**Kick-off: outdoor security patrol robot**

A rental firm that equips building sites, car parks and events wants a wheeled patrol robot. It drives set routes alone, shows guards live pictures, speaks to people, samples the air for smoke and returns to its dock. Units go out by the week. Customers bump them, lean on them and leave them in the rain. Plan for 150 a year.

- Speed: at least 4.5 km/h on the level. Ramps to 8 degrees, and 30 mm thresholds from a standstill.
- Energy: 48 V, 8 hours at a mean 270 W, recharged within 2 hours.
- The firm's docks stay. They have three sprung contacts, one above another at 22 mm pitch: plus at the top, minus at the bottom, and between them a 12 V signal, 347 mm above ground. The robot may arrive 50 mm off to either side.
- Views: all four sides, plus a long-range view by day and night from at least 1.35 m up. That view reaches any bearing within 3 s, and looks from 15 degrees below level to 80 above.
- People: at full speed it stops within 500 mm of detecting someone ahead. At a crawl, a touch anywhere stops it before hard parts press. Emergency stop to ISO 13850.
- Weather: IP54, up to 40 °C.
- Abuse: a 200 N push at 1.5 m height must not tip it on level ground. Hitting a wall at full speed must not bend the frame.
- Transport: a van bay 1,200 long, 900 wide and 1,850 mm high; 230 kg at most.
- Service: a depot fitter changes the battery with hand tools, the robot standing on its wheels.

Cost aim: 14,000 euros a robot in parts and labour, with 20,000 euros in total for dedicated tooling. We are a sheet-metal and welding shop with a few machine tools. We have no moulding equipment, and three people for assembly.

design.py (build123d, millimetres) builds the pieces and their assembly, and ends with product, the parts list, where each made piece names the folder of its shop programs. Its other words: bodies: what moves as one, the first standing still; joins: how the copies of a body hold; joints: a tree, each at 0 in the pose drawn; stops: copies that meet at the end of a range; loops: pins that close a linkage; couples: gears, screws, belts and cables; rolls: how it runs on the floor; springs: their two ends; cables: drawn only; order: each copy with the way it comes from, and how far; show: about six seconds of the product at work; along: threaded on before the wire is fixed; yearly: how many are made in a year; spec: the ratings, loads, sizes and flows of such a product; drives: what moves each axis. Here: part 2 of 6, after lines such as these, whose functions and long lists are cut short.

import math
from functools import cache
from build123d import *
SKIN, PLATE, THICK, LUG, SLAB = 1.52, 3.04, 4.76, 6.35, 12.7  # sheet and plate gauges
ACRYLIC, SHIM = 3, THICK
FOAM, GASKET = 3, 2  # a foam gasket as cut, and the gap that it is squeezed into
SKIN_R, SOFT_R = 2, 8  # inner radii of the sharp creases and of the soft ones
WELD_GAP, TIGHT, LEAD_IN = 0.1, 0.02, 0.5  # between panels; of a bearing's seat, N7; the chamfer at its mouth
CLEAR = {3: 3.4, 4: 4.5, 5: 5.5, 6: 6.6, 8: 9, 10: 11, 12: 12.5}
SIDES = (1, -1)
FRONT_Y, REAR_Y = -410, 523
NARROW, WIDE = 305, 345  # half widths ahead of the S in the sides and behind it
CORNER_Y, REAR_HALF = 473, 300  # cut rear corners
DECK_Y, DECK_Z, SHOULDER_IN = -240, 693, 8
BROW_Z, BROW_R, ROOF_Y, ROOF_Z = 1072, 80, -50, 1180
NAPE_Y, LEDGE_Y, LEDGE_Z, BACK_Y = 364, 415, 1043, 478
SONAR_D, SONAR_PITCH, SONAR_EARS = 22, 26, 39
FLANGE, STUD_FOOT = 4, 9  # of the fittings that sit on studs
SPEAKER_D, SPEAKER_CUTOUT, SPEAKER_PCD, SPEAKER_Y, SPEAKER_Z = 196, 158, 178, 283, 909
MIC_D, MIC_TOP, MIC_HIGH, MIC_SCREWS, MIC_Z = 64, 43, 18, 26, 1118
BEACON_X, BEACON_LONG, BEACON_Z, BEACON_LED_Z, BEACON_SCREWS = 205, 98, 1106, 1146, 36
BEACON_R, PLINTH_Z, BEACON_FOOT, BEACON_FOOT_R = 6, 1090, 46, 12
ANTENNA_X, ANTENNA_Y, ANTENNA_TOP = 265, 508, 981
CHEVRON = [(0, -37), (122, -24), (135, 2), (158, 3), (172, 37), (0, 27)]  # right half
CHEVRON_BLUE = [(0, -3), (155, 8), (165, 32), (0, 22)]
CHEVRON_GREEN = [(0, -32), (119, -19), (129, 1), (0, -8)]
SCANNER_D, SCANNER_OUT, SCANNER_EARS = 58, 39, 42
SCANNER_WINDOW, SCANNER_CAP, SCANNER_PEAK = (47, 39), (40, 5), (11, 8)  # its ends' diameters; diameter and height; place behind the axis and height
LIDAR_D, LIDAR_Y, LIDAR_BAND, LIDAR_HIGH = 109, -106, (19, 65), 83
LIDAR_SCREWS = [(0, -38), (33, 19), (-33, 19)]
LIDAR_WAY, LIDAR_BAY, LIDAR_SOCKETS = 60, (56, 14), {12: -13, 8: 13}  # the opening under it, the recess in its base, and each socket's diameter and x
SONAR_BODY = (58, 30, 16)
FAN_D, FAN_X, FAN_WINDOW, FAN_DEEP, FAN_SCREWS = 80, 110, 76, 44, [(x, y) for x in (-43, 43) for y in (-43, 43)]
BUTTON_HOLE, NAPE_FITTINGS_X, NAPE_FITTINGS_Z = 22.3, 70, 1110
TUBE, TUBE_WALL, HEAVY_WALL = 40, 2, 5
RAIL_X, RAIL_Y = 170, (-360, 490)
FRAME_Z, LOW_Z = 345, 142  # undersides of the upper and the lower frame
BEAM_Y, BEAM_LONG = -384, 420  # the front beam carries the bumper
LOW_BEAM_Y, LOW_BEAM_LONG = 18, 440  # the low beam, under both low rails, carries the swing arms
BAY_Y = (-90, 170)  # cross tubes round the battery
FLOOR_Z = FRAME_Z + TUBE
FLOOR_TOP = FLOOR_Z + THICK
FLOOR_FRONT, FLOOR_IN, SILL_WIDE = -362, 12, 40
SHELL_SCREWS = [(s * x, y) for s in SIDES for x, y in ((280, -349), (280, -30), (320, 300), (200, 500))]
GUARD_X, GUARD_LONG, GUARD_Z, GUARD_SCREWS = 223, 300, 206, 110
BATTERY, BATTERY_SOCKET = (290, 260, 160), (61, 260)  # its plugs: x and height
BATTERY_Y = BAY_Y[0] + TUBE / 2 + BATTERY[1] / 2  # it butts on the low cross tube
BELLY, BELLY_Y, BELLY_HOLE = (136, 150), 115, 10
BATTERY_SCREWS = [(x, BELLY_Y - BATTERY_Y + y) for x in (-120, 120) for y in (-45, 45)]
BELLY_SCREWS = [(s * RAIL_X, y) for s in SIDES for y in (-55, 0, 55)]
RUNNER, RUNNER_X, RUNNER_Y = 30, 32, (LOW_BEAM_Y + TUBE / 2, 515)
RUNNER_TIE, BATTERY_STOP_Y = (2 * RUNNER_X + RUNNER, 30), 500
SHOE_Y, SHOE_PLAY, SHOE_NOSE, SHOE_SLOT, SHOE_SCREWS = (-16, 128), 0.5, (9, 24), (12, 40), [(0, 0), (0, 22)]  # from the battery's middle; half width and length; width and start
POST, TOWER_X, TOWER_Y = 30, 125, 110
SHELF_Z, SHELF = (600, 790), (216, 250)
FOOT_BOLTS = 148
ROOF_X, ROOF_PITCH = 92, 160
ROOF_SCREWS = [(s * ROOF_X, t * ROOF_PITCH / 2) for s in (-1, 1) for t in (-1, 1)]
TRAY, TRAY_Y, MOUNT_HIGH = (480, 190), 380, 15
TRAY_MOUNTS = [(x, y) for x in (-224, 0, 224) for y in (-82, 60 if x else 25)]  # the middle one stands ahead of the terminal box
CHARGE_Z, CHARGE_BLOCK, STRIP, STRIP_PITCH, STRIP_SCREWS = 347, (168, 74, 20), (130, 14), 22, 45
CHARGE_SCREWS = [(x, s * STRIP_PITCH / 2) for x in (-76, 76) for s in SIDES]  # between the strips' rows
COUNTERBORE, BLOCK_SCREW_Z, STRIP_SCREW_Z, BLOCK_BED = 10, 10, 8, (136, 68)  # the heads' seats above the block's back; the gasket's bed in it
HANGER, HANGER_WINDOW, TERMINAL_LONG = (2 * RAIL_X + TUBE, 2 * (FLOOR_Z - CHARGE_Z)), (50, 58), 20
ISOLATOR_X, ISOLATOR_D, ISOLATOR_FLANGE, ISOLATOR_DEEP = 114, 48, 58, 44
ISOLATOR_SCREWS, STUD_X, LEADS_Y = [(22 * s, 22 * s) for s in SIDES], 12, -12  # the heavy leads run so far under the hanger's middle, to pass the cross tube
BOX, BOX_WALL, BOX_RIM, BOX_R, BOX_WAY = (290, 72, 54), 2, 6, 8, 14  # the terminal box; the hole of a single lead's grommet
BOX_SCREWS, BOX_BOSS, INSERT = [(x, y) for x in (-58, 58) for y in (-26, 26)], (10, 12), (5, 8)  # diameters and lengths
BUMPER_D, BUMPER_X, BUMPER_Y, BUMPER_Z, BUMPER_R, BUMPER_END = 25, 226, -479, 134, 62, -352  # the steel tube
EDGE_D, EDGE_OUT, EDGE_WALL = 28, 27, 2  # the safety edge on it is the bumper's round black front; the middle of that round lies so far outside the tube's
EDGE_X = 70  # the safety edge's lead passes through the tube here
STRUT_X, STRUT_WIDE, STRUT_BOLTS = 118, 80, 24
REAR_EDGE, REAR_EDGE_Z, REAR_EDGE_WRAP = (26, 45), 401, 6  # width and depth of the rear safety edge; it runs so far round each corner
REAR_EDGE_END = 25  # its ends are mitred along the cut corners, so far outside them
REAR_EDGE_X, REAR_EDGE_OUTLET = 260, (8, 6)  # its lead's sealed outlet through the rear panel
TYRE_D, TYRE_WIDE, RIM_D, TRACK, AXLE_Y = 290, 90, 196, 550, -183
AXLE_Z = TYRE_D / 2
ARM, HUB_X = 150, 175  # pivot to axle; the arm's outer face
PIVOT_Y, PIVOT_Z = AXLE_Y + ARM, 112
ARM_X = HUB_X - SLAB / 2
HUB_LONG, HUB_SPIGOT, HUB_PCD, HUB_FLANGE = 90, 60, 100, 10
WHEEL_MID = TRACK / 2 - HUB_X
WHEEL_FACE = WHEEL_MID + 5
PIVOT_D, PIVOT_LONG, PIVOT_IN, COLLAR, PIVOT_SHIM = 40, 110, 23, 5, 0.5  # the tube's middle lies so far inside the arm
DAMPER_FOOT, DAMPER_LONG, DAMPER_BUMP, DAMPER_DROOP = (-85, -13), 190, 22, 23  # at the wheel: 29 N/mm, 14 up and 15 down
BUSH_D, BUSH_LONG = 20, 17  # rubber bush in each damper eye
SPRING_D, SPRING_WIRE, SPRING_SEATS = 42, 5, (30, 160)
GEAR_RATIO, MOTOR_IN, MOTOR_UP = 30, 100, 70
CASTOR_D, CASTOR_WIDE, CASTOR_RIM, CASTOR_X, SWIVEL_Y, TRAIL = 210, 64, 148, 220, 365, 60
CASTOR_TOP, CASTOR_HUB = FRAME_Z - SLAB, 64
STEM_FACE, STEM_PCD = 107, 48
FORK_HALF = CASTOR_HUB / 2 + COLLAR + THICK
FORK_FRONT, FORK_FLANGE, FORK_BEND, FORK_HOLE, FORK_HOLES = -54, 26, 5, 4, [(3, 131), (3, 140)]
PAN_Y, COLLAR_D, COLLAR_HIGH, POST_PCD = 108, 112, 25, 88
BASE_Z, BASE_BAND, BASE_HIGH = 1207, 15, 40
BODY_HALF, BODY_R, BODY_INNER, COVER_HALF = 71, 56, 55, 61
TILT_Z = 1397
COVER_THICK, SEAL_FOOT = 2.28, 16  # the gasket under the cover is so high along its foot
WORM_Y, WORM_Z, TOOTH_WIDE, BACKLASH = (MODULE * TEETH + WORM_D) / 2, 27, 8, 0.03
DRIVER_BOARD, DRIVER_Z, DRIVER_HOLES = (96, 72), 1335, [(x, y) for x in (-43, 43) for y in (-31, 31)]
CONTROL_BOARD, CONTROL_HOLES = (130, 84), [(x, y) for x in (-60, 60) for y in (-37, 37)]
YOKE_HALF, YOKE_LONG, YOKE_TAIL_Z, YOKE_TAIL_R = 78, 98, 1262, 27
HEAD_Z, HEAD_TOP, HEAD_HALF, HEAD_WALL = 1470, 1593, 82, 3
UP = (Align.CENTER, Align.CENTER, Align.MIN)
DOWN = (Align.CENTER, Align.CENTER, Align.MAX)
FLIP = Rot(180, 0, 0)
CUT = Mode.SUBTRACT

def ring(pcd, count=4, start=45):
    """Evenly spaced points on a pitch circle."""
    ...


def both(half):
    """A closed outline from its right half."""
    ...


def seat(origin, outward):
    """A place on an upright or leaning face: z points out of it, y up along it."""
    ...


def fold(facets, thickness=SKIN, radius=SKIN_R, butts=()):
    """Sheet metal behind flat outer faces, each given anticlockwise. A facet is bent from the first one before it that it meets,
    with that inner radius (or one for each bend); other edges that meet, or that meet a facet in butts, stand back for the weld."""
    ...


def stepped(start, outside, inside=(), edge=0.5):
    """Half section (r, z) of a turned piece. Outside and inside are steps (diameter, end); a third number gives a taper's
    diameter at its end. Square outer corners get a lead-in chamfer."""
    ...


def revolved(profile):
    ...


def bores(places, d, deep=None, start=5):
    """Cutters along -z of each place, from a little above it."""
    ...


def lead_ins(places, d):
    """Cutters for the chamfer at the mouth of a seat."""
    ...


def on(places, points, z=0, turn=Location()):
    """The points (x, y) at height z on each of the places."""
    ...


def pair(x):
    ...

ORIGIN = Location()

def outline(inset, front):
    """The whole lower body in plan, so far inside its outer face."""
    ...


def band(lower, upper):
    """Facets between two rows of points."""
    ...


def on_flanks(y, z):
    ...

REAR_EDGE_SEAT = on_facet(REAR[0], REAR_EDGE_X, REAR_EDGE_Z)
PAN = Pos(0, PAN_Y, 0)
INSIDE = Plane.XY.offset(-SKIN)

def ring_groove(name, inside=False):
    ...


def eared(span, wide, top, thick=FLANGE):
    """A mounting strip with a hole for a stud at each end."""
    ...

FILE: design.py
@cache
def make_sonar():
    with BuildPart() as part:
        add(eared(SONAR_EARS, 16, -SKIN))
        with Locations((0, 0, -SKIN)):
            Box(*SONAR_BODY, align=DOWN)
            Box(*SONAR_BODY[:2], GASKET, align=DOWN, mode=CUT)  # room for the pad
        with Locations((0, 0, -SKIN - GASKET)):
            with Locations(pair(SONAR_PITCH / 2)):
                Cylinder(SONAR_D / 2, GASKET + SKIN + 1, align=UP)
        chamfer(part.edges().group_by(Axis.Z)[-1], 0.6)
        with Locations((0, 0, -SKIN - SONAR_BODY[2])):  # socket
            Box(12, 7, 5, align=DOWN)
    return part.part


@cache
def make_sonar_pad():
    return flat_plate((SONAR_BODY[0] - 1, SONAR_BODY[1]), FOAM, 4, (SONAR_D, pair(SONAR_PITCH / 2)))


SPEAKER_DEEP = 58


@cache
def make_speaker():
    """Weatherproof loudspeaker with its grille ring."""
    r, cut = SPEAKER_D / 2, SPEAKER_CUTOUT / 2 - 1
    with BuildPart() as part:
        add(revolved([(0, -SPEAKER_DEEP), (36, -SPEAKER_DEEP), (36, -38), (42, -38), (cut, -6), (cut, 0), (r, 0), (r, 4), (r - 5, 9),
                      (r - 15, 10), (r - 20, 6), (r - 21, 2), (r - 24, 2), (26, -24), (14, -17), (0, -15)]))
        screws = on(ORIGIN, ring(SPEAKER_PCD, start=0), 4)
        add(bores(screws, CLEAR[4], 4, 1) + bores(screws, 8.5, 0.001, 10) + [ring_groove("speaker")], mode=CUT)
    return part.part


MIC_BEZEL = stepped(0, [(MIC_D, 3), (MIC_D, MIC_HIGH, MIC_TOP)], [(42, 3), (38, MIC_HIGH)])


@cache
def make_microphone_bezel():
    with BuildPart() as part:
        add(revolved(MIC_BEZEL))
        screws = on(ORIGIN, pair(MIC_SCREWS), 3)
        add(bores(screws, CLEAR[3], 4, 1) + bores(screws, 6, 0.001, 15), mode=CUT)
    return part.part


@cache
def make_microphone():
    return revolved(stepped(-8, [(10, 0), (41.6, 3), (37.6, MIC_HIGH + 1)])) - ring_groove("small")


def beacon_wedge(long, low, high, outer, radius, wall=0):
    """A block with round corners, between the right flank and an upright face; with wall, the room inside it."""
    with BuildPart() as part:
        with BuildSketch(Plane.XY.offset(low + wall)):
            RectangleRounded(2 * (outer - wall), long - 2 * wall, radius - wall)
        extrude(amount=high - low - 2 * wall)
        split(bisect_by=Plane(on_flanks(0, low)[0]).offset(-1 if wall else 0))
    return part.part


@cache
def make_beacon_lens():
    """A cover on the lamp's two screws; the lamp's O-ring seals the flank."""
    screws = on(on_flanks(0, BEACON_LED_Z)[0], pair(BEACON_SCREWS))
    with BuildPart() as part:
        add(beacon_wedge(BEACON_LONG, BEACON_Z, ROOF_Z, BEACON_X, BEACON_R))
        add(beacon_wedge(BEACON_LONG, BEACON_Z, ROOF_Z, BEACON_X, BEACON_R, 2.5), mode=CUT)
        for screw, s in zip(screws, SIDES):  # bosses, each on a rib to its wall
            with Locations(screw):
                Cylinder(4, 12, align=UP)
                with Locations((6 * s, 0, 0)):
                    Box(12, 3, 12, align=UP)
        add(bores([s * FLIP for s in screws], 2.4, 10, 1), mode=CUT)
    return part.part


@cache
def make_beacon_plinth():
    return beacon_wedge(BEACON_LONG, PLINTH_Z, BEACON_Z - 0.3, BEACON_X, BEACON_R)


@cache
def make_beacon_foot():
    return beacon_wedge(BEACON_FOOT, LEDGE_Z, PLINTH_Z - 0.3, BEACON_X - 1, BEACON_FOOT_R)


@cache
def make_beacon_lamp():
    with BuildPart() as part:
        with BuildSketch(INSIDE):
            RectangleRounded(84, 38, 6)
            with Locations(pair(BEACON_SCREWS)):
                Circle(CLEAR[3] / 2, mode=CUT)
        extrude(amount=-2)
        with Locations((0, 0, -SKIN)):
            Cylinder(15, 16, align=UP)
        fillet(part.edges().group_by(Axis.Z)[-1], 10)
        add(ring_groove("beacon", True), mode=CUT)
        with Locations((0, 0, -SKIN - 2)):  # socket
            Box(10, 7, 4, align=DOWN)
    return part.part


@cache
def make_chevron_bezel():
    with BuildPart() as part:
        with BuildSketch():
            Polygon(*both(CHEVRON), align=None)
            for window in (CHEVRON_BLUE, CHEVRON_GREEN):
                Polygon(*both(window), align=None, mode=CUT)
        extrude(amount=ACRYLIC)
    return part.part


def chevron_lens(window):
    with BuildPart() as part:
        with BuildSketch():
            Polygon(*both(window), align=None)
            offset(amount=-0.25, kind=Kind.INTERSECTION)
        extrude(amount=ACRYLIC)
    return part.part


@cache
def make_upper_chevron():
    return chevron_lens(CHEVRON_BLUE)


@cache
def make_lower_chevron():
    return chevron_lens(CHEVRON_GREEN)


SCANNER_DEEP = 34


@cache
def make_scanner():
    """The 2D lidar; only its conical window shows, under a cap with a small peak."""
    with BuildPart() as part:
        add(eared(SCANNER_EARS, 18, -SKIN))
        with Locations((0, 0, -SKIN)):
            Box(60, 60, SCANNER_DEEP, align=DOWN)
        add(revolved(stepped(-SKIN, [(SCANNER_D, 4), (SCANNER_WINDOW[0], SCANNER_OUT - SCANNER_CAP[1], SCANNER_WINDOW[1]), (SCANNER_CAP[0], SCANNER_OUT)], edge=1.5)))
        with Locations((0, SCANNER_PEAK[0], SCANNER_OUT)):
            Cone(7, 2, SCANNER_PEAK[1], align=UP)
    return part.part


@cache
def make_lidar_base():
    """Nothing stands proud of its underside, so it slides into the recess; then its leads are plugged in from below."""
    with BuildPart() as part:
        add(revolved(stepped(0, [(LIDAR_D, LIDAR_BAND[0])], edge=1)))
        add(bores(on(ORIGIN, LIDAR_SCREWS, 0, FLIP), 4, 9, 1) + [ring_groove("lidar")] + bores([FLIP], *LIDAR_BAY), mode=CUT)
        for d, x in LIDAR_SOCKETS.items():  # keyed M12 for Ethernet and M8 for the supply
            with Locations((x, 0, LIDAR_BAY[1])):
                Cylinder(d / 2, LIDAR_BAY[1] - 1, align=DOWN)
    return part.part


@cache
def make_lidar_window():
    return revolved(stepped(LIDAR_BAND[0], [(LIDAR_D - 1, LIDAR_BAND[1])]))


@cache
def make_lidar_cap():
    return revolved(stepped(LIDAR_BAND[1], [(LIDAR_D, LIDAR_HIGH)], edge=1))


@cache
def make_antenna():
    return revolved(stepped(-16, [(16, 0), (28, 30), (21, ANTENNA_TOP - DECK_Z)], edge=1.5)) - ring_groove("small")


@cache
def make_stop_button():
    return revolved(stepped(-48, [(20, -14), (22, 0), (29, 12), (20, 22), (40, 32), (40, 38, 28)], edge=0.8)) - ring_groove("button")


@cache
def make_reset_button():
    return revolved(stepped(-48, [(20, -14), (22, 0), (29, 10), (22, 12)], edge=0.8)) - ring_groove("button")


@cache
def make_release_switch():
    with BuildPart() as part:
        add(revolved(stepped(-48, [(20, -14), (22, 0), (29, 10), (19, 16)], edge=0.8)))
        with Locations((0, 0, 16)):
            Box(2, 8, 12, align=DOWN, mode=CUT)
        add(ring_groove("button"), mode=CUT)
    return part.part


@cache
def make_air_sensor():
    """It stands in the open air behind the roof, far from the fans' exhaust, in a stack of plates that keeps off sun and rain"""
    with BuildPart() as part:
        add(revolved(stepped(-24, [(18, -14), (22, 0), (36, 6), (14, 36)], edge=0.8)))
        add(ring_groove("button"), mode=CUT)
        with Locations(Pos(0, 0, 36) * Rot(90, 0, 0)):
            Cylinder(16, 38)
            with Locations([(0, 0, 9.5 * k) for k in range(-2, 3)]):
                Cylinder(28, 2)
    return part.part


@cache
def make_isolator():
    with BuildPart() as part:
        add(flat_plate((ISOLATOR_FLANGE, ISOLATOR_FLANGE), FLANGE, 4, (CLEAR[4], ISOLATOR_SCREWS)))
        add(revolved(stepped(8 - ISOLATOR_DEEP, [(ISOLATOR_D, 8)], edge=1)))
        add(ring_groove("isolator"), mode=CUT)
        with Locations((0, 0, 8)):  # grip
            Box(44, 9, 10, align=UP)
        with Locations((0, LEADS_Y, -ISOLATOR_DEEP)):  # terminals, with a wall between them
            Box(2, 18, 9, align=UP)
            with Locations(pair(STUD_X)):
                Cylinder(5.5, 9, align=UP)
    return part.part


@cache
def make_fan():
    """Filter fan; it blows in over the computers. Its louvres slope down and out."""
    grille, louvres = 18, 6
    with BuildPart() as part:
        with BuildSketch():
            RectangleRounded(98, 98, 6)
            Rectangle(FAN_WINDOW, FAN_WINDOW, mode=CUT)
        extrude(amount=-grille)
        with Locations((0, 0, -7)):
            with GridLocations(0, FAN_WINDOW / (louvres + 1), 1, louvres + 1):
                Box(FAN_WINDOW + 2, 1.2, 17, rotation=(45, 0, 0))
        with BuildSketch(Plane.XY.offset(-grille)):
            RectangleRounded(FAN_D + 6, FAN_D + 6, 6)
            Circle(FAN_D / 2 - 1, mode=CUT)
        extrude(amount=grille - FAN_DEEP)
        with Locations((0, 0, -FAN_DEEP)):
            Cylinder(16, 22, align=UP)
        with Locations((0, 0, 11 - FAN_DEEP)):
            with PolarLocations(27.5, 5):
                Box(24.5, 16, 1.2, rotation=(35, 0, 0))
        add(bores(on(ORIGIN, FAN_SCREWS), 4, 10), mode=CUT)
    return part.part


# ================================================================ bumper; frame and tower
CROSS_LONG = 2 * RAIL_X - TUBE
BAY_MID, BAY_LONG = sum(BAY_Y) / 2, BAY_Y[1] - BAY_Y[0] + TUBE
SPINE_Y = (BEAM_Y - TUBE / 2, BAY_Y[0] - TUBE / 2)
CROSS_Y = (RAIL_Y[0] + TUBE / 2, *BAY_Y, SWIVEL_Y)
TOWER_FOOT_Z, TOWER_TOP_Z = FLOOR_TOP + LUG, ROOF_Z - SKIN - THICK - SHIM - LUG
ALONG_X, ALONG_Y = Rot(0, 90, 0), Rot(-90, 0, 0)
BEAM_SCREWS = [(s * STRUT_X + x, BEAM_Y) for s in SIDES for x, _ in pair(STRUT_BOLTS)]
TOWER_BOLTS = [(s * TOWER_X, PAN_Y + y) for s in SIDES for y in (-FOOT_BOLTS, FOOT_BOLTS)]
GUARD_FLANGE, GUARD_HOLE = 36, 24
GROMMET_HOLE, HEAD_WAY = 26, 11
MOTOR_LEAD = 11  # 4 x 2.5 + 2 x 0.5 mm2, fine-stranded, in a PUR sheath
FLOOR_LEADS = [(s * 40, -298) for s in SIDES] + [(80, 245), (42, 245), (-60, 250), (-10, 250)]  # motors, battery plus and minus, charging strips, signals
GLANDS = {"motor": [(4.5, 0, MOTOR_LEAD), (-6, 0, 5)], "battery": [(0, 0, 8)], "charge": [(-3, -5, 5), (6, 0, 3), (-3, 5, 5)], "signal": [(4, 0, 4), (-4, 0, 4)],
          "right": [(5, 0, 4), (-3, -4, 4), (-1, 6, 3)], "left": [(-5, 0, 4), (3, -4, 5)]}  # each lead's place in its grommet, and its diameter
TUBES = {  # side, wall, length
    "Main rail": (TUBE, TUBE_WALL, RAIL_Y[1] - RAIL_Y[0]), "Cross tube": (TUBE, TUBE_WALL, CROSS_LONG),
    "Frame post": (TUBE, TUBE_WALL, FRAME_Z - LOW_Z - TUBE), "Spine": (TUBE, HEAVY_WALL, SPINE_Y[1] - SPINE_Y[0]),
    "Low rail": (TUBE, HEAVY_WALL, BAY_LONG), "Front beam": (TUBE, HEAVY_WALL, BEAM_LONG), "Low beam": (TUBE, HEAVY_WALL, LOW_BEAM_LONG),
    "Runner": (RUNNER, TUBE_WALL, RUNNER_Y[1] - RUNNER_Y[0]), "Tower post": (POST, TUBE_WALL, TOWER_TOP_Z - TOWER_FOOT_Z), "Tower tie": (POST, TUBE_WALL, 2 * TOWER_X - POST)}


def box_tube(side, wall, length):
    """Square tube along z, centred."""
    with BuildPart() as part:
        with BuildSketch():
            RectangleRounded(side, side, wall + 1)
            RectangleRounded(side - 2 * wall, side - 2 * wall, 1, mode=CUT)
        extrude(amount=length / 2, both=True)
    return part.part


def flat_plate(size, thickness, corner, *holes):
    """A rectangular plate on z = 0; holes are (diameter, points)."""
    with BuildPart() as part:
        with BuildSketch():
            RectangleRounded(*size, corner)
            for d, points in holes:
                with Locations(points):
                    Circle(d / 2, mode=CUT)
        extrude(amount=thickness)
    return part.part


@cache
def make_main_rail():
    return box_tube(*TUBES["Main rail"])


@cache
def make_cross_tube():
    return box_tube(*TUBES["Cross tube"])


@cache
def make_frame_post():
    return box_tube(*TUBES["Frame post"])


@cache
def make_spine():
    return box_tube(*TUBES["Spine"])


@cache
def make_low_rail():
    with BuildPart() as part:
        add(box_tube(*TUBES["Low rail"]))
        add(bores([seat((0, TUBE / 2, BELLY_Y - BAY_MID + y), (0, 1, 0)) for _, y in BELLY_SCREWS[:3]], 5, HEAVY_WALL + 1), mode=CUT)
    return part.part


@cache
def make_front_beam():
    """The bumper's screws go in through the lower wall, and clamp the upper one."""
    with BuildPart() as part:
        add(box_tube(*TUBES["Front beam"]))
        for s, d in zip(SIDES, (HEAD_WAY, CLEAR[6])):
            add(bores([seat((s * TUBE / 2, 0, x), (s, 0, 0)) for x, _ in BEAM_SCREWS], d, HEAVY_WALL + 1), mode=CUT)
    return part.part


@cache
def make_low_beam():
    return box_tube(*TUBES["Low beam"])


@cache
def make_tower_post():
    return box_tube(*TUBES["Tower post"])


@cache
def make_tower_tie():
    return box_tube(*TUBES["Tower tie"])


@cache
def make_floor():
    guards = [(s * (GUARD_X + GUARD_HOLE), AXLE_Y + y) for s in SIDES for y in (-GUARD_SCREWS, GUARD_SCREWS)]
    with BuildPart() as part:
        with BuildSketch() as sketch:
            Polygon(*outline(FLOOR_IN, FLOOR_FRONT), align=None)
            fillet(sketch.vertices(), 6)
            for d, points in ((CLEAR[6], SHELL_SCREWS), (CLEAR[8], TOWER_BOLTS), (GROMMET_HOLE, FLOOR_LEADS),
                              (4, guards + [(x, TRAY_Y + y) for x, y in TRAY_MOUNTS] + unit_holes("floor"))):
                with Locations(points):
                    Circle(d / 2, mode=CUT)
        extrude(amount=THICK)
    return part.part


@cache
def make_runner():
    """Two carry the battery between its bay and the rear panel, level with the low beam's top."""
    return box_tube(*TUBES["Runner"])


@cache
def make_runner_tie():
    """Under the runners' ends; the battery's stop screw stands up from it."""
    return flat_plate(RUNNER_TIE, LUG, 3, (8, [(0, 0)]))


@cache
def make_battery_shoe():
    """Under the battery, between the runners: it steers the battery into its bay, and the end of its slot meets the stop screw."""
    half, (front, rear) = RUNNER_X - RUNNER / 2 - SHOE_PLAY, SHOE_Y
    with BuildPart() as part:
        with BuildSketch() as sketch:
            Polygon(*both([(SHOE_NOSE[0], front), (half, front + SHOE_NOSE[1]), (half, rear)]), align=None)
            fillet(sketch.vertices().group_by(Axis.Y)[0], 5)
            with Locations((0, rear)):
                SlotOverall(2 * (rear - SHOE_SLOT[1]), SHOE_SLOT[0], rotation=90, mode=CUT)
            with Locations(SHOE_SCREWS):
                Circle(CLEAR[8] / 2, mode=CUT)
        extrude(amount=SLAB)
    return part.part


BELLY_X = RAIL_X + TUBE / 2 - BELLY[0] / 2


@cache
def make_belly_plate():
    """One on each side of the runners, and level with them; the battery is screwed down to both."""
    rail, battery = [(x - BELLY_X, y) for x, y in BELLY_SCREWS if x > 0], [(x - BELLY_X, y + BATTERY_Y - BELLY_Y) for x, y in BATTERY_SCREWS if x > 0]
    return flat_plate(BELLY, PLATE, 8, (CLEAR[5], rail), (BELLY_HOLE, battery))


@cache
def make_castor_plate():
    return flat_plate((130, 130), SLAB, 10, (HUB_SPIGOT + 0.4, [(0, 0)]), (6, ring(HUB_PCD)))


@cache
def make_pivot_lug():
    """x runs back to the low beam, y up; the pivot is the origin."""
    beam, top = LOW_BEAM_Y - TUBE / 2 - PIVOT_Y, LOW_Z - PIVOT_Z
    with BuildPart() as part:
        with BuildSketch() as sketch:
            Polygon((-17, -17), (12, -17), (beam, top - TUBE + 2), (beam, top - 4), (-17, 17), align=None)
            fillet(sketch.vertices().group_by(Axis.X)[0], 14)
            Circle(CLEAR[12] / 2, mode=CUT)
        extrude(amount=LUG / 2, both=True)
    return part.part


DAMPER_TOP_Z = AXLE_Z + DAMPER_FOOT[1] + DAMPER_LONG


@cache
def make_damper_lug():
    with BuildPart() as part:
        with BuildSketch() as sketch:
            Polygon(*both([(16, -17), (24, FRAME_Z - DAMPER_TOP_Z)]), align=None)
            fillet(sketch.vertices().group_by(Axis.Y)[0], 15)
            Circle(BUSH_D / 2, mode=CUT)
        extrude(amount=SLAB / 2, both=True)
    return part.part


@cache
def make_wheel_guard():
    half, top = GUARD_LONG / 2, FLOOR_Z - SKIN
    with BuildPart() as part:
        fold(band([(SKIN, half, GUARD_Z), (SKIN, half, top), (GUARD_FLANGE, half, top)], [(SKIN, -half, GUARD_Z), (SKIN, -half, top), (GUARD_FLANGE, -half, top)]))
        add(bores([Pos(GUARD_HOLE, s * GUARD_SCREWS, FLOOR_Z) for s in SIDES], CLEAR[4], 3), mode=CUT)
    return part.part


@cache
def make_tower_foot():
    return flat_plate((44, 2 * FOOT_BOLTS + 30), LUG, 6, (CLEAR[8], [(0, -FOOT_BOLTS), (0, FOOT_BOLTS)]), (8, [(0, -TOWER_Y), (0, TOWER_Y)]))


@cache
def make_tower_shim():
    """It lies on the tower's top. Before the upper shell goes on, its depth and the tower's height above the deck are gauged,
    and the shim is picked from the sheet gauges up to twice this one, so that the waist gasket is squeezed by 1."""
    return flat_plate((36, ROOF_PITCH + 30), SHIM, 6, (CLEAR[6], [(0, s * ROOF_PITCH / 2) for s in SIDES]))


@cache
def make_tower_top():
    return flat_plate((2 * TOWER_X + POST + 8, 2 * TOWER_Y + POST + 8), LUG, 8, (112, [(0, 0)]), (6, ROOF_SCREWS))


@cache
def make_lower_shelf():
    return flat_plate(SHELF, THICK, 4, (4, unit_holes("lower shelf")), (3, [(x, y + CONTROL_Y) for x, y in CONTROL_HOLES]))


@cache
def make_upper_shelf():
    """The large holes pass a driver to the lower shelf's screws."""
    below = unit_holes("lower shelf") + [(x, y + CONTROL_Y) for x, y in CONTROL_HOLES]
    return flat_plate(SHELF, THICK, 4, (4, unit_holes("upper shelf")), (14, below))


@cache
def make_tray():
    return flat_plate(TRAY, THICK, 8, (CLEAR[4], TRAY_MOUNTS), (4, unit_holes("tray")))


@cache
def make_tray_mount():
    """Rubber buffer with a stud below and a tapped hole above."""
    return revolved(stepped(-10, [(4, 0), (15, MOUNT_HIGH)], [(0, MOUNT_HIGH - 6), (4, MOUNT_HIGH)], 0.3))


BUMPER_START = Plane((BUMPER_X, BUMPER_END, 0), x_dir=(1, 0, 0), z_dir=(0, -1, 0))


def bumper_path():
    with BuildLine() as path:
        FilletPolyline(*both([(BUMPER_X, BUMPER_END), (BUMPER_X, BUMPER_Y)]), radius=BUMPER_R)
    return path.wire()


@cache
def make_bumper():
    path = bumper_path()
    with BuildPart() as part:
        with BuildSketch(BUMPER_START):
            Circle(BUMPER_D / 2)
            Circle(BUMPER_D / 2 - TUBE_WALL, mode=CUT)
        sweep(path=path)
        add(bores([seat((EDGE_X, BUMPER_Y - BUMPER_D / 2, 0), (0, -1, 0))], 5, BUMPER_D + 1), mode=CUT)
    return part.part


STRUT_FRONT = BUMPER_Y + math.sqrt((BUMPER_D / 2) ** 2 - (LOW_Z - BUMPER_Z) ** 2) + WELD_GAP
STRUT_LONG = BEAM_Y + 15 - STRUT_FRONT


@cache
def make_bumper_strut():
    return flat_plate((STRUT_WIDE, STRUT_LONG), LUG, 2, (6, [(x, STRUT_LONG / 2 - 15) for x, _ in pair(STRUT_BOLTS)]))


@cache
def make_bumper_plug():
    return revolved(stepped(-14, [(BUMPER_D - 2 * TUBE_WALL + 0.6, 0), (BUMPER_D, 3)], edge=1))


@cache
def make_lead_sleeve():
    return revolved(stepped(-BUMPER_D - 1, [(5.3, 0)], [(3.2, 0)], 0.3))


@cache
def make_safety_edge():
    """A hollow rubber profile along the whole tube, round both bends. It stands 24 ahead of the canopy and the nose, and gives 25. At the 0.1 m/s
    of close work it needs 15: 3 to switch, 10 of delay and 2 to brake downhill. At speed the 2D lidar's field stops the robot first."""
    path = bumper_path()
    with BuildPart() as part:
        with BuildSketch(BUMPER_START):
            with Locations((EDGE_OUT / 2, 0)):
                SlotCenterToCenter(EDGE_OUT, EDGE_D)
                SlotCenterToCenter(EDGE_OUT, EDGE_D - 2 * EDGE_WALL, mode=CUT)
            Circle(EDGE_D / 2)
            Circle(BUMPER_D / 2 + 0.05, mode=CUT)
            Rectangle(EDGE_D, 2 * EDGE_D, align=(Align.MAX, Align.CENTER), mode=CUT)
        sweep(path=path)
    return part.part


def rear_edge_body(wall):
    """The rear edge's shape, so far inside its outer faces."""
    (wide, deep), corner = REAR_EDGE, Vector(REAR_HALF, REAR_Y)
    along = (Vector(WIDE, CORNER_Y) - corner).normalized()
    end, out = corner + along * REAR_EDGE_WRAP, Vector(-along.Y, along.X)
    with BuildPart() as part:
        with BuildLine():
            FilletPolyline(*both([tuple(end), tuple(corner)]), radius=SOFT_R + SKIN)
        with BuildSketch(Plane(end + out * wall, x_dir=out, z_dir=-along)) as sketch:
            Rectangle(deep - 2 * wall, wide - 2 * wall, align=(Align.MIN, Align.CENTER))
            fillet(sketch.vertices().group_by(Axis.X)[-1], wide / 2 - 1 - wall)
        sweep()
        for s in SIDES:
            split(bisect_by=Plane((s * REAR_HALF, REAR_Y, 0), z_dir=(s * out.X, out.Y, 0)).offset(REAR_EDGE_END - wall), keep=Keep.BOTTOM)
    return part.part


@cache
def make_rear_edge():
    """Across the rear panel and round its two bends. It stands 37 behind the hatch's screws, and gives 41. At the 0.1 m/s of reversing it needs 31: 3 to switch,
    10 of delay and 18 to brake downhill, where the castors swing forward and the drive wheels go light. The dock's contact arm passes under it"""
    with BuildPart() as part:
        add(rear_edge_body(0))
        add(rear_edge_body(EDGE_WALL), mode=CUT)
        with Locations(Pos(0, 0, -REAR_EDGE_Z) * REAR_EDGE_SEAT):
            Cylinder(REAR_EDGE_OUTLET[0] / 2, REAR_EDGE_OUTLET[1], align=DOWN)
    return part.part


# ---------------------------------------------------------------- charging strips and switches, in the rear panel's notch (z points back)
CHARGE = seat((0, RAIL_Y[1] + THICK, CHARGE_Z), (0, 1, 0))
ISOLATOR, RELEASE = on(CHARGE, pair(-ISOLATOR_X))
STRIP_ROWS = [(0, k * STRIP_PITCH) for k in (-1, 0, 1)]
STRIP_HOLES = [(x, y) for _, y in STRIP_ROWS for x in (-STRIP_SCREWS, STRIP_SCREWS)]
STRIP_Z, STRIP_BED, CORNER, TERMINAL_WAY = CHARGE_BLOCK[2] - 6, (STRIP[0] + 0.6, STRIP[1] + 0.6), 6, 10
BOX_SEAT = CHARGE * Pos(0, 0, -THICK - GASKET)
BOX_FRONT = BOX_SEAT * Pos(0, 0, -BOX[2])
BOX_LEADS = {"isolator": [(x - ISOLATOR_X, LEADS_Y) for x, _ in pair(STUD_X)], "key": [(ISOLATOR_X, 0)], "strips": [(0, LEADS_Y)]}


@cache
def make_charge_hanger():
    """Across the ends of the main rails; the battery passes under it. It is the terminal box's lid."""
    with BuildPart() as part:
        with BuildSketch():
            RectangleRounded(*HANGER, 3)
            RectangleRounded(*HANGER_WINDOW, 6, mode=CUT)
            with Locations(CHARGE_SCREWS):
                Circle(5 / 2, mode=CUT)
            with Locations((-ISOLATOR_X, 0)):
                Circle((ISOLATOR_D + 1) / 2, mode=CUT)
                with Locations(ISOLATOR_SCREWS):
                    Circle(4 / 2, mode=CUT)
            with Locations((ISOLATOR_X, 0)):
                Circle(BUTTON_HOLE / 2, mode=CUT)
        extrude(amount=-THICK)
        add(countersunk(on(ORIGIN, BOX_SCREWS), 4), mode=CUT)
    return part.part


def box_rim():
    with BuildSketch() as sketch:
        RectangleRounded(*BOX[:2], BOX_R)
        offset(amount=-BOX_RIM, mode=CUT)
    return sketch.sketch

@cache
def make_terminal_box():
    """Keeps spray and fingers off the terminals of isolator, key switch and charging strips. The leads of isolator and strips are drawn out
    through the hanger to be connected, so it stays on; its bosses set the squeeze of its gasket."""
    with BuildPart() as part:
        with BuildSketch():
            RectangleRounded(*BOX[:2], BOX_R)
        extrude(amount=-BOX[2])
        offset(amount=-BOX_WALL, openings=part.faces().sort_by(Axis.Z)[-1])
        extrude(box_rim(), -FLANGE)
        with Locations(on(ORIGIN, BOX_SCREWS, GASKET)):
            Cylinder(BOX_BOSS[0] / 2, BOX_BOSS[1], align=DOWN)
        with Locations([(x, math.copysign(BOX[1] / 2 - BOX_RIM, y), 0) for x, y in BOX_SCREWS]):  # webs from the bosses to the wall
            Box(BOX_BOSS[0] - 2, 2 * BOX_RIM - BOX_WALL, BOX_BOSS[1] - GASKET, align=DOWN)
        add(bores(on(ORIGIN, BOX_SCREWS, GASKET), INSERT[0], INSERT[1] + 1.5), mode=CUT)
        add(bores(on(ORIGIN, BOX_LEADS["isolator"] + BOX_LEADS["key"], -BOX[2]), BOX_WAY) + bores(on(ORIGIN, BOX_LEADS["strips"], -BOX[2]), GROMMET_HOLE), mode=CUT)
    return part.part


@cache
def make_box_gasket():
    with BuildPart() as part:
        with BuildSketch():
            add(box_rim())
            with Locations(BOX_SCREWS):
                Circle(BOX_BOSS[0] / 2, mode=CUT)
        extrude(amount=FOAM)
    return part.part


@cache
def lead_grommet(lead):
    return revolved(stepped(-2, [(BOX_WAY + 4, 0), (BOX_WAY, BOX_WALL), (BOX_WAY + 3, BOX_WALL + 2, BOX_WAY - 1)], [(lead + 0.1, BOX_WALL + 2)]))


@cache
def make_charge_block():
    """The strips are screwed down into it on non-setting sealant. Its own screws are sunk 5 under their faces, and theirs as far into its back."""
    with BuildPart() as part:
        add(flat_plate(CHARGE_BLOCK[:2], CHARGE_BLOCK[2], CORNER, (CLEAR[5], CHARGE_SCREWS + STRIP_HOLES), (TERMINAL_WAY, STRIP_ROWS)))
        with BuildSketch(Plane.XY.offset(STRIP_Z)):
            with Locations(STRIP_ROWS):
                SlotOverall(*STRIP_BED)
        extrude(amount=10, mode=CUT)
        with BuildSketch():
            RectangleRounded(*BLOCK_BED, CORNER)
        extrude(amount=GASKET, mode=CUT)
        add(bores(on(ORIGIN, CHARGE_SCREWS, BLOCK_SCREW_Z, FLIP), COUNTERBORE, start=0) + bores(on(ORIGIN, STRIP_HOLES, STRIP_SCREW_Z), COUNTERBORE, start=0), mode=CUT)
    return part.part


@cache
def make_block_gasket():
    """Seals the block to the hanger, and covers the heads of the strips' and the box's screws."""
    return flat_plate((BLOCK_BED[0] - 1, BLOCK_BED[1] - 1), FOAM, CORNER, (TERMINAL_WAY - 1, STRIP_ROWS))


@cache
def make_charge_strip():
    with BuildPart() as part:
        with BuildSketch():
            SlotOverall(*STRIP)
            with Locations([(0, 0), *pair(STRIP_SCREWS)]):
                Circle(5 / 2, mode=CUT)
        extrude(amount=LUG)
    return part.part


@cache
def make_terminal_post():
    """Takes a strip's lead metal to metal, so that the block's creep can't slacken the contact."""
    with BuildPart() as part:
        add(hex_nut(5, 8, TERMINAL_LONG))
        add(revolved(stepped(-6, [(5, TERMINAL_LONG - 10)], edge=0.3)))
    return part.part


SOCKET_PROUD = 3


@cache
def make_battery():
    """With its four screws out and the castors trailing, it is drawn backward along the runners by its handle, while the robot stands on its wheels.
    The stop holds it after 396, with its middle 59 short of their ends and its own end out behind the robot; with that screw out, it is drawn on onto the depot's lift table."""
    with BuildPart() as part:
        Box(*BATTERY, align=UP)
        fillet(part.edges().filter_by(Axis.Z), 6)
        add(bores(on(ORIGIN, BATTERY_SCREWS + SHOE_SCREWS, 0, FLIP), 8, 14, 1), mode=CUT)
        with Locations((BATTERY_SOCKET[0], BATTERY[1] / 2, BATTERY_SOCKET[1] - LOW_Z)):  # keyed two-pole socket, reached from under the rear
            Box(40, 2 * SOCKET_PROUD, 20)
        with Locations((-BATTERY_SOCKET[0], BATTERY[1] / 2, BATTERY_SOCKET[1] - LOW_Z)):  # CAN socket
            Box(16, 2 * SOCKET_PROUD, 16)
        with BuildSketch(Pos(0, BATTERY[1] / 2, 50)):  # handle
            RectangleRounded(120, 72, 12)
            RectangleRounded(100, 52, 4, mode=CUT)
        extrude(amount=12)
    return part.part


# ================================================================ running gear
# A hub's z = 0 is the face that it is bolted on by
HUBS = [seat((s * HUB_X, AXLE_Y, AXLE_Z), (s, 0, 0)) for s in SIDES]
SWIVELS = [Pos(s * CASTOR_X, SWIVEL_Y, CASTOR_TOP) * FLIP for s in SIDES]
ALL_HUBS = HUBS + SWIVELS
PIVOTS = [seat((s * (ARM_X - PIVOT_IN), PIVOT_Y, PIVOT_Z), (s, 0, 0)) for s in SIDES]
CASTORS = [seat((s * CASTOR_X, SWIVEL_Y + TRAIL, CASTOR_D / 2), (s, 0, 0)) for s in SIDES]
SMALL_HUBS = [(hub, PIVOT_LONG / 2) for hub in PIVOTS] + [(hub, CASTOR_HUB / 2) for hub in CASTORS]  # with half their length
LUG_FACES = (PIVOT_LONG / 2 + COLLAR, -PIVOT_LONG / 2 - COLLAR - PIVOT_SHIM)
DAMPERS = [Pos(s * ARM_X, AXLE_Y + DAMPER_FOOT[0], AXLE_Z + DAMPER_FOOT[1]) * Rot(0, 0, 90 - 90 * s) for s in SIDES]
MOTORS = [hub * Pos(0, MOTOR_UP, -MOTOR_IN) * Rot(-90, 0, 0) for hub in HUBS]
BEARINGS = {"6205": (25, 33.6, 43.4, 52, 15), "6001": (12, 17.1, 22.9, 28, 8), "6005": (25, 32, 40, 47, 12), "6805": (25, 28.8, 33.2, 37, 7), "625": (5, 8.5, 12.5, 16, 5)}
HUB_BEARING_Z, HUB_SEAL_Z, NUT_HIGH = (-4, 67), 83, 7
KEY, KEY_Z, KEY_FLOOR, STUB_D, STUB_END, THREAD_Z = (6, 28), -36, 6.5, 20.02, -54, (-12.4, -6)

HUB_HOUSING = stepped(-4, [(HUB_SPIGOT - 0.04, 0), (116, HUB_FLANGE), (72, HUB_LONG)], [(52 - TIGHT, 11), (46, 67), (52 - TIGHT, HUB_LONG)])
HUB_SPACER = stepped(11, [(32, 67)], [(25.2, 67)], 0.3)
JOURNAL = [(25, THREAD_Z[1]), (22.8, -3), (25, 82), (32, WHEEL_FACE - 10)]  # M25 x 1.5, its relief, two bearing seats, the seal's land
AXLE = stepped(STUB_END, [(STUB_D, THREAD_Z[0]), *JOURNAL, (120, WHEEL_FACE), (39.9, WHEEL_FACE + 6)])
STEM = stepped(THREAD_Z[0], [*JOURNAL, (66, STEM_FACE), (19.6, STEM_FACE + 4)])
PIVOT_SEAT, PIVOT_BORE = 28 - TIGHT, 24
PIVOT_SPACER, CASTOR_SPACER = (stepped(8 - long / 2, [(17, long / 2 - 8)], [(12.2, long / 2 - 8)], 0.3) for long in (PIVOT_LONG, CASTOR_HUB))
PIVOT_COLLAR = stepped(0, [(17, 1), (24, COLLAR)], [(12.2, COLLAR)], 0.3)
CAP_Z, CAP_D = WHEEL_FACE + 8, 128
CAP_GROOVE = (CAP_Z + 2.4, CAP_Z + 5.2)  # an O-ring, squeezed 20 %, holds the cap in the rim
PRISE_GROOVE = (CAP_Z + 8, CAP_Z + 11)  # takes a screwdriver's blade between the rim and the cap's lip
HUB_CAP = stepped(CAP_Z, [(CAP_D - 0.7, CAP_GROOVE[0]), (CAP_D - 3.2, CAP_GROOVE[1]), (CAP_D - 0.4, PRISE_GROOVE[0]), (CAP_D - 5, PRISE_GROOVE[1]),
                          (CAP_D + 2, CAP_Z + 14), (CAP_D + 2, CAP_Z + 18, 100)],
                  [(119, CAP_Z + 9), (119, CAP_Z + 11, 116), (60, CAP_Z + 14), (0, CAP_Z + 18)], 0.3)


def pivot_tube(seat_d):
    half, mouth = PIVOT_LONG / 2, 29
    lead = (mouth - seat_d) / 2
    return stepped(-half, [(PIVOT_D, half)], [(mouth, lead - half, seat_d), (seat_d, 8 - half), (PIVOT_BORE, half - 8), (seat_d, half - lead), (seat_d, half, mouth)])


@cache
def bearing_ring(size, outer):
    bore, inner_top, outer_foot, outside, wide = BEARINGS[size]
    return revolved(stepped(0, [(outside, wide)], [(inner_top + 0.1, wide)], 0.3) if outer else stepped(0, [(inner_top, wide)], [(bore, wide)], 0.3))


@cache
def lip_seal(shaft, outside, wide):
    r, h = shaft / 2, (outside - shaft) / 2
    return revolved([(r + h - 0.4, 0), (r + h, 0.6), (r + h, wide), (r + 1, wide), (r, 0.3 * wide), (r + 1.6, 0.1 * wide), (r + 2.2, 0.7 * wide), (r + h - 1.6, 0.7 * wide), (r + h - 1.6, 0)])


@cache
def make_lock_nut():
    """KM5."""
    with BuildPart() as part:
        add(revolved(stepped(0, [(32, 2, 38), (38, NUT_HIGH)], [(25, NUT_HIGH)], 0.3)))
        with PolarLocations(38 / 2, 4):
            Box(4, 5, 20, mode=CUT)
    return part.part


@cache
def make_hub_housing():
    with BuildPart() as part:
        add(revolved(HUB_HOUSING))
        add(bores(on(ORIGIN, ring(HUB_PCD), HUB_FLANGE), CLEAR[6]), mode=CUT)
    return part.part


@cache
def make_hub_spacer():
    return revolved(HUB_SPACER)


@cache
def make_axle():
    """The wheel's four holes also let a key reach the hub's screws."""
    with BuildPart() as part:
        add(revolved(AXLE))
        add(bores(on(ORIGIN, ring(HUB_PCD), WHEEL_FACE), 10, 11), mode=CUT)
        with BuildSketch(Plane((0, KEY_FLOOR, KEY_Z), x_dir=(0, 0, 1), z_dir=(0, 1, 0))):  # DIN 6885 keyway
            SlotOverall(KEY[1], KEY[0])
        extrude(amount=5, mode=CUT)
    return part.part


@cache
def make_key():
    with BuildPart() as part:
        with BuildSketch(Plane((0, KEY_FLOOR, KEY_Z), x_dir=(0, 0, 1), z_dir=(0, 1, 0))):
            SlotOverall(KEY[1], KEY[0])
        extrude(amount=KEY[0])
    return part.part


@cache
def make_castor_stem():
    with BuildPart() as part:
        add(revolved(STEM))
        add(bores(on(ORIGIN, ring(STEM_PCD), STEM_FACE), 8, 12.5), mode=CUT)
    return part.part


@cache
def make_pivot_tube():
    return revolved(pivot_tube(PIVOT_SEAT))


@cache
def make_pivot_spacer():
    return revolved(PIVOT_SPACER)


@cache
def make_castor_spacer():
    return revolved(CASTOR_SPACER)


@cache
def make_pivot_collar():
    return revolved(PIVOT_COLLAR)


@cache
def make_hub_cap():
    return revolved(HUB_CAP)


@cache
def make_swivel_cap():
    """Shuts the castor plate's hole above the swivel's bearings, drawn as it is before the hole squeezes it"""
    return revolved(stepped(0, [(HUB_SPIGOT + 1, 8), (HUB_SPIGOT - 1, 14, 50)], [(HUB_SPIGOT - 6, 8), (HUB_SPIGOT - 6, 11, 46), (0, 14)], 1))


@cache
def arm_plate():
    """x runs back and y up from the axle. Its neck passes under the low rail to the pivot."""
    (x, y), drop = DAMPER_FOOT, PIVOT_Z - AXLE_Z
    corners = [((x - 17, y - 18), 16), ((0, -68), 60), ((ARM + 27, drop - 27), 25), ((ARM + 27, drop + 29), 25),
               ((61, -14), 10), ((61, 60), 45), ((-58, 60), 45), ((-58, y + 17), 6), ((x - 17, y + 17), 16)]  # with their radii
    with BuildPart() as part:
        with BuildSketch() as sketch:
            Polygon(*[p for p, _ in corners], align=None)
            for p, r in corners:
                fillet(sketch.vertices().sort_by_distance(p)[0], r)
            for d, points in ((HUB_SPIGOT, [(0, 0)]), (CLEAR[6], ring(HUB_PCD)), (PIVOT_D + 0.3, [(ARM, drop)]), (BUSH_D, [DAMPER_FOOT])):
                with Locations(points):
                    Circle(d / 2, mode=CUT)
        extrude(amount=SLAB / 2, both=True)
    return part.part


@cache
def make_swing_arm():
    with BuildPart() as part:
        add(arm_plate())
        add(lead_ins([Pos(0, 0, SLAB / 2), Pos(0, 0, -SLAB / 2) * FLIP], HUB_SPIGOT), mode=CUT)
    return part.part


FORK_TOP = CASTOR_TOP - STEM_FACE


@cache
def make_fork_top():
    return flat_plate((2 * FORK_HALF + 4, 80), THICK, 3, (20, [(0, 0)]), (CLEAR[8], ring(STEM_PCD)))


@cache
def make_fork_leg():
    """x runs back from the swivel's axis, y up from the floor. Its front edge is folded in, ahead of the tyre."""
    axle, top, out = CASTOR_D / 2, FORK_TOP - THICK, THICK / 2
    side = [(FORK_FRONT, top), (FORK_FRONT, axle + 4), (-38, axle + 4), (TRAIL + 22, axle - 26), (TRAIL + 22, axle + 20), (38, axle + 44), (38, top)]
    with BuildPart() as part:
        fold([[(*p, out) for p in side], *band(*[[(*p, z) for p in side[1::-1]] for z in (out, out - FORK_FLANGE)])], THICK, FORK_BEND)
        fillet(part.edges().filter_by(Axis.Z).filter_by_position(Axis.Y, 0, axle + 50).filter_by_position(Axis.X, -40, 2 * TRAIL), 16)
        add(bores([Pos(TRAIL, axle)], CLEAR[12]) + bores(on(ORIGIN, FORK_HOLES), FORK_HOLE), mode=CUT)
    return part.part


@cache
def make_fork_leg_left():
    return mirror(make_fork_leg(), Plane.XY)


def tyre(d, wide, rim, lugs):
    """Block tread: staggered grooves cross half the crown and run slanting down the wall."""
    r, deep = d / 2, d / 58
    with BuildPart() as part:
        with BuildSketch(Plane.XZ) as sketch:
            half = [(rim / 2 - 7, wide / 2 - 8), (rim / 2, wide / 2 - 8), (rim / 2, wide / 2 - 3), (rim / 2 + 0.35 * (r - rim / 2), wide / 2), (r, wide / 2 - 4)]
            Polygon(*[(x, -y) for x, y in half], *half[::-1], align=None)
            fillet(sketch.vertices().group_by(Axis.X)[-1], wide / 5)
        revolve(axis=Axis.Z)
        groove = math.pi * d / lugs * 0.36
        for side in (ORIGIN, Rot(180, 0, 180 / lugs)):
            places = [side * p for p in PolarLocations(r, lugs)]
            with Locations([p * Pos(0, 0, -0.06 * wide) for p in places]):
                Box(2 * deep, groove, 0.6 * wide, align=UP, mode=CUT)
            with Locations([p * Rot(0, 0, 28) * Pos(-0.05 * d, 0, wide / 2 - 1.5 * deep) * Rot(0, 14, 0) for p in places]):
                Box(0.12 * d, 0.8 * groove, 20, align=UP, mode=CUT)
    return part.part


def rim_outside(rim, wide):
    return [(rim / 2 - 4, -wide / 2 + 4), (rim / 2, -wide / 2 + 4), (rim / 2, -wide / 2 + 8), (rim / 2 - 7, -wide / 2 + 8),
            (rim / 2 - 7, wide / 2 - 8), (rim / 2, wide / 2 - 8), (rim / 2, wide / 2 - 4), (rim / 2 - 4, wide / 2 - 4)]


@cache
def make_drive_tyre():
    return tyre(TYRE_D, TYRE_WIDE, RIM_D, 20)


@cache
def make_castor_tyre():
    return tyre(CASTOR_D, CASTOR_WIDE, CASTOR_RIM, 20)


@cache
def make_drive_rim():
    face, inner = WHEEL_FACE - WHEEL_MID, RIM_D / 2 - 13
    with BuildPart() as part:
        add(revolved([*rim_outside(RIM_D, TYRE_WIDE), (inner, 34), (inner - 3, face + 16), (CAP_D / 2, face + 16), (CAP_D / 2, face + 8), (20, face + 8), (20, face), (inner, face), (inner + 2, -34)]))
        add(bores(on(ORIGIN, ring(HUB_PCD), face + 8), CLEAR[10]), mode=CUT)
    return part.part


@cache
def make_castor_rim():
    half, inner = CASTOR_HUB / 2, CASTOR_RIM / 2 - 11
    dish = [(inner, half - 10), (inner - 2, 12), (46, 12), (38, 19), (20, 19), (19, half), (14 - TIGHT / 2, half), (14 - TIGHT / 2, half - 8), (12, half - 8)]
    return revolved([*rim_outside(CASTOR_RIM, CASTOR_WIDE), *dish, *[(r, -z) for r, z in dish[::-1]]])


# ---------------------------------------------------------------- coil-over damper (z runs up from the lower eye)
CLEVIS, PISTON_Z = 25, (110, 116)


def clevis():
    """Straddles a bush, and stands 2 clear of its lug on each side; its pin lies along x, and the spring's seat above it."""
    with BuildPart() as part:
        with BuildSketch(Plane.YZ):
            Circle(11)
            with Locations((0, 14)):
                Rectangle(22, 28)
            Circle(10 / 2, mode=CUT)
        extrude(amount=CLEVIS / 2, both=True)
        Box(BUSH_LONG + 0.1, 30, 48, mode=CUT)
        with Locations((0, 0, SPRING_SEATS[0])):
            Cylinder(SPRING_D / 2 + 1, 4, align=DOWN)
    return part.part


@cache
def make_damper_rod():
    with BuildPart() as part:
        add(clevis())
        add(revolved(stepped(SPRING_SEATS[0], [(27, SPRING_SEATS[0] + 4), (10, PISTON_Z[0]), (20, PISTON_Z[1])], edge=0)))
    return part.part


@cache
def make_damper_cylinder():
    low, high = PISTON_Z[0] - DAMPER_DROOP, PISTON_Z[1] + DAMPER_BUMP
    with BuildPart() as part:
        add(Pos(0, 0, DAMPER_LONG) * FLIP * clevis())
        add(revolved(stepped(low - 8, [(26, SPRING_SEATS[1])], [(10.1, low), (20.1, high), (0, SPRING_SEATS[1])], 0)))
    return part.part


@cache
def make_damper_spring():
    long = SPRING_SEATS[1] - SPRING_SEATS[0]
    return revolved(stepped(0, [(SPRING_D, long)], [(SPRING_D - 2 * SPRING_WIRE, long)], 0))


@cache
def make_damper_bush():
    """Rubber between two steel sleeves; it takes up what the welded frame is out of line."""
    half = BUSH_LONG / 2
    return revolved(stepped(-half, [(14, -SLAB / 2), (BUSH_D + 0.06, SLAB / 2), (14, half)], [(10, half)], 0.5))


def arm_angle(shortened):
    """How far the arm has swung up when the damper is shorter by so much."""
    foot = Vector(ARM - DAMPER_FOOT[0], AXLE_Z + DAMPER_FOOT[1] - PIVOT_Z)
    top = foot + Vector(0, DAMPER_LONG)
    opening = lambda long: math.degrees(math.acos((foot.length ** 2 + top.length ** 2 - long ** 2) / (2 * foot.length * top.length)))
    return opening(DAMPER_LONG) - opening(DAMPER_LONG - shortened)


# ---------------------------------------------------------------- gearbox and servo motor
GEAR_END = -MOTOR_IN - 33
MOTOR_LONG, BRAKE_LONG, ENCODER_LONG = 84, 36, 20


@cache
def make_gearbox_case():
    neck = Pos(0, MOTOR_UP, -MOTOR_IN) * Rot(-90, 0, 0)
    with BuildPart() as part:
        add(revolved(stepped(GEAR_END + 60, [(80, -SLAB), (HUB_SPIGOT - 0.04, 3 - SLAB)])))
        with BuildSketch(Plane.XY.offset(-SLAB)):
            RectangleRounded(90, 90, 8)
        extrude(amount=-12)
        with BuildSketch(Plane.XY.offset(-MOTOR_IN)):
            RectangleRounded(66, 66, 6)
        extrude(amount=33, both=True)
        with BuildSketch(neck):
            RectangleRounded(62, 62, 4)
        extrude(amount=-40)
        add(bores([ORIGIN], 44, SLAB + 1) + bores([ORIGIN], 30.2, MOTOR_IN + 14.2) + bores(on(ORIGIN, ring(HUB_PCD), -SLAB), 6, 12), mode=CUT)
        for place in (Pos(0, 0, -MOTOR_IN), neck * Pos(0, 0, -MOTOR_UP) * FLIP):  # room for the bevel pair
            add(place * revolved(stepped(-26.1, [(54, -15)], edge=0)), mode=CUT)
        add(bores([neck], 50, 4) + bores([neck], 26.2, MOTOR_UP) + bores(on(neck, ring(70)), 4, 10), mode=CUT)
    return part.part


@cache
def make_gearbox_output():
    with BuildPart() as part:
        add(revolved(stepped(-MOTOR_IN - 26, [(51.6, -MOTOR_IN - 15.2, 30), (30, -SLAB - 1.5)], [(0, STUB_END - 2), (20, -SLAB - 1.5)])))
        with Locations((0, 6.4, STUB_END)):  # keyway
            Box(KEY[0], 12.8, 50, align=UP, mode=CUT)
    return part.part


@cache
def make_gearbox_input():
    with BuildPart() as part:
        add(revolved(stepped(15.3 - MOTOR_UP, [(30.2, 26 - MOTOR_UP, 51.6), (26, -6)], [(0, -30), (14, -6)])))
        with Locations((0, 4.65, -30)):  # keyway
            Box(5, 9.3, 30, align=UP, mode=CUT)
    return part.part


@cache
def make_motor_stator():
    """60 mm servo flange: 50 spigot, four holes on a 70 circle."""
    with BuildPart() as part:
        with BuildSketch():
            RectangleRounded(60, 60, 4)
        extrude(amount=MOTOR_LONG)
        Cylinder(49.96 / 2, 3, align=DOWN)
        add(bores(on(ORIGIN, ring(74), MOTOR_LONG), 14, MOTOR_LONG - 8) + bores(on(ORIGIN, ring(70)), CLEAR[4], 1, 9), mode=CUT)
        add(revolved(stepped(-3, [(14.1, 12), (31, MOTOR_LONG - 8), (14.1, MOTOR_LONG)], edge=0)), mode=CUT)
        with Locations((0, 30, 60)):  # power socket
            Box(20, 20, 18)
    return part.part


@cache
def make_motor_rotor():
    with BuildPart() as part:
        add(revolved(stepped(-30, [(14, 12.1), (30, MOTOR_LONG - 8.1), (14, MOTOR_LONG + BRAKE_LONG + 8)])))
        with Locations((0, 4.5, -28)):  # key
            Box(5, 9, 20, align=UP)
    return part.part


@cache
def make_motor_brake():
    return revolved(stepped(MOTOR_LONG, [(59, MOTOR_LONG + BRAKE_LONG)], [(14.2, MOTOR_LONG + BRAKE_LONG)]))


@cache
def make_motor_encoder():
    foot = MOTOR_LONG + BRAKE_LONG
    with BuildPart() as part:
        add(revolved(stepped(foot, [(56, foot + ENCODER_LONG)], [(14.2, foot + 10), (0, foot + ENCODER_LONG)], 2)))
        with Locations((0, 30, foot + 9)):  # socket
            Box(16, 20, 12)
    return part.part


# ================================================================ pan-tilt unit (x and y from the pan axis)
BASE_TOP, CHEEK_FOOT = BASE_Z + BASE_HIGH, BASE_Z + BASE_BAND
COVER_IN = BODY_R - COVER_THICK - GASKET  # half depth of what the cover and its gasket wrap round
BASE, BASE_STEP, BASE_CORNER, BASE_CHAMFER = (136, 2 * BODY_R), (2 * BODY_INNER - 0.2, 2 * COVER_IN), 6, 3
PAN_DRIVE = PAN * Pos(0, 0, BASE_TOP)
TILT = Pos(0, PAN_Y, TILT_Z)
CHEEKS = [TILT * Plane((s * BODY_INNER, 0, 0), x_dir=(0, 0, -1), z_dir=(-s, 0, 0)).location for s in SIDES]  # z runs inward from a cheek's inner face, x down
DRIVES = [PAN_DRIVE, CHEEKS[0]]  # one worm drive serves both axes: the wheel turns about z, the worm lies along x
WORMS = [drive * Pos(0, WORM_Y, WORM_Z) * ALONG_X for drive in DRIVES]
DRIVER = CHEEKS[1] * Pos(TILT_Z - DRIVER_Z, 0, 0) * Rot(0, 0, 90)
YOKE_INNER, YOKE_TOP = YOKE_HALF - THICK, HEAD_Z - LUG
SET_SCREW_Z, FLAT, FLAT_WIDE, WHEEL_HUB = 14, 11.8, 8, 34
PAN_SEAT, HEAD_SEAT, WORM_SEAT = 47 - TIGHT, 37 - TIGHT, 16 - TIGHT / 2
WHEEL_FOOT, WHEEL_TOP = WORM_Z - TOOTH_WIDE / 2, WORM_Z + TOOTH_WIDE / 2
HUB_TOP = WHEEL_TOP + 0.5
PAN_BEARING_Z, PAN_BEARING_WIDE, PAN_BORE = (BASE_Z + 8, BASE_TOP - 12), 12, 42
POST_END = BASE_TOP + HUB_TOP + NUT_HIGH + 2
POST_GROOVE = (102, 3.175, 1.5)  # middle, width and depth; its O-ring is squeezed 25 %
COVER_FOOT = CHEEK_FOOT + 1
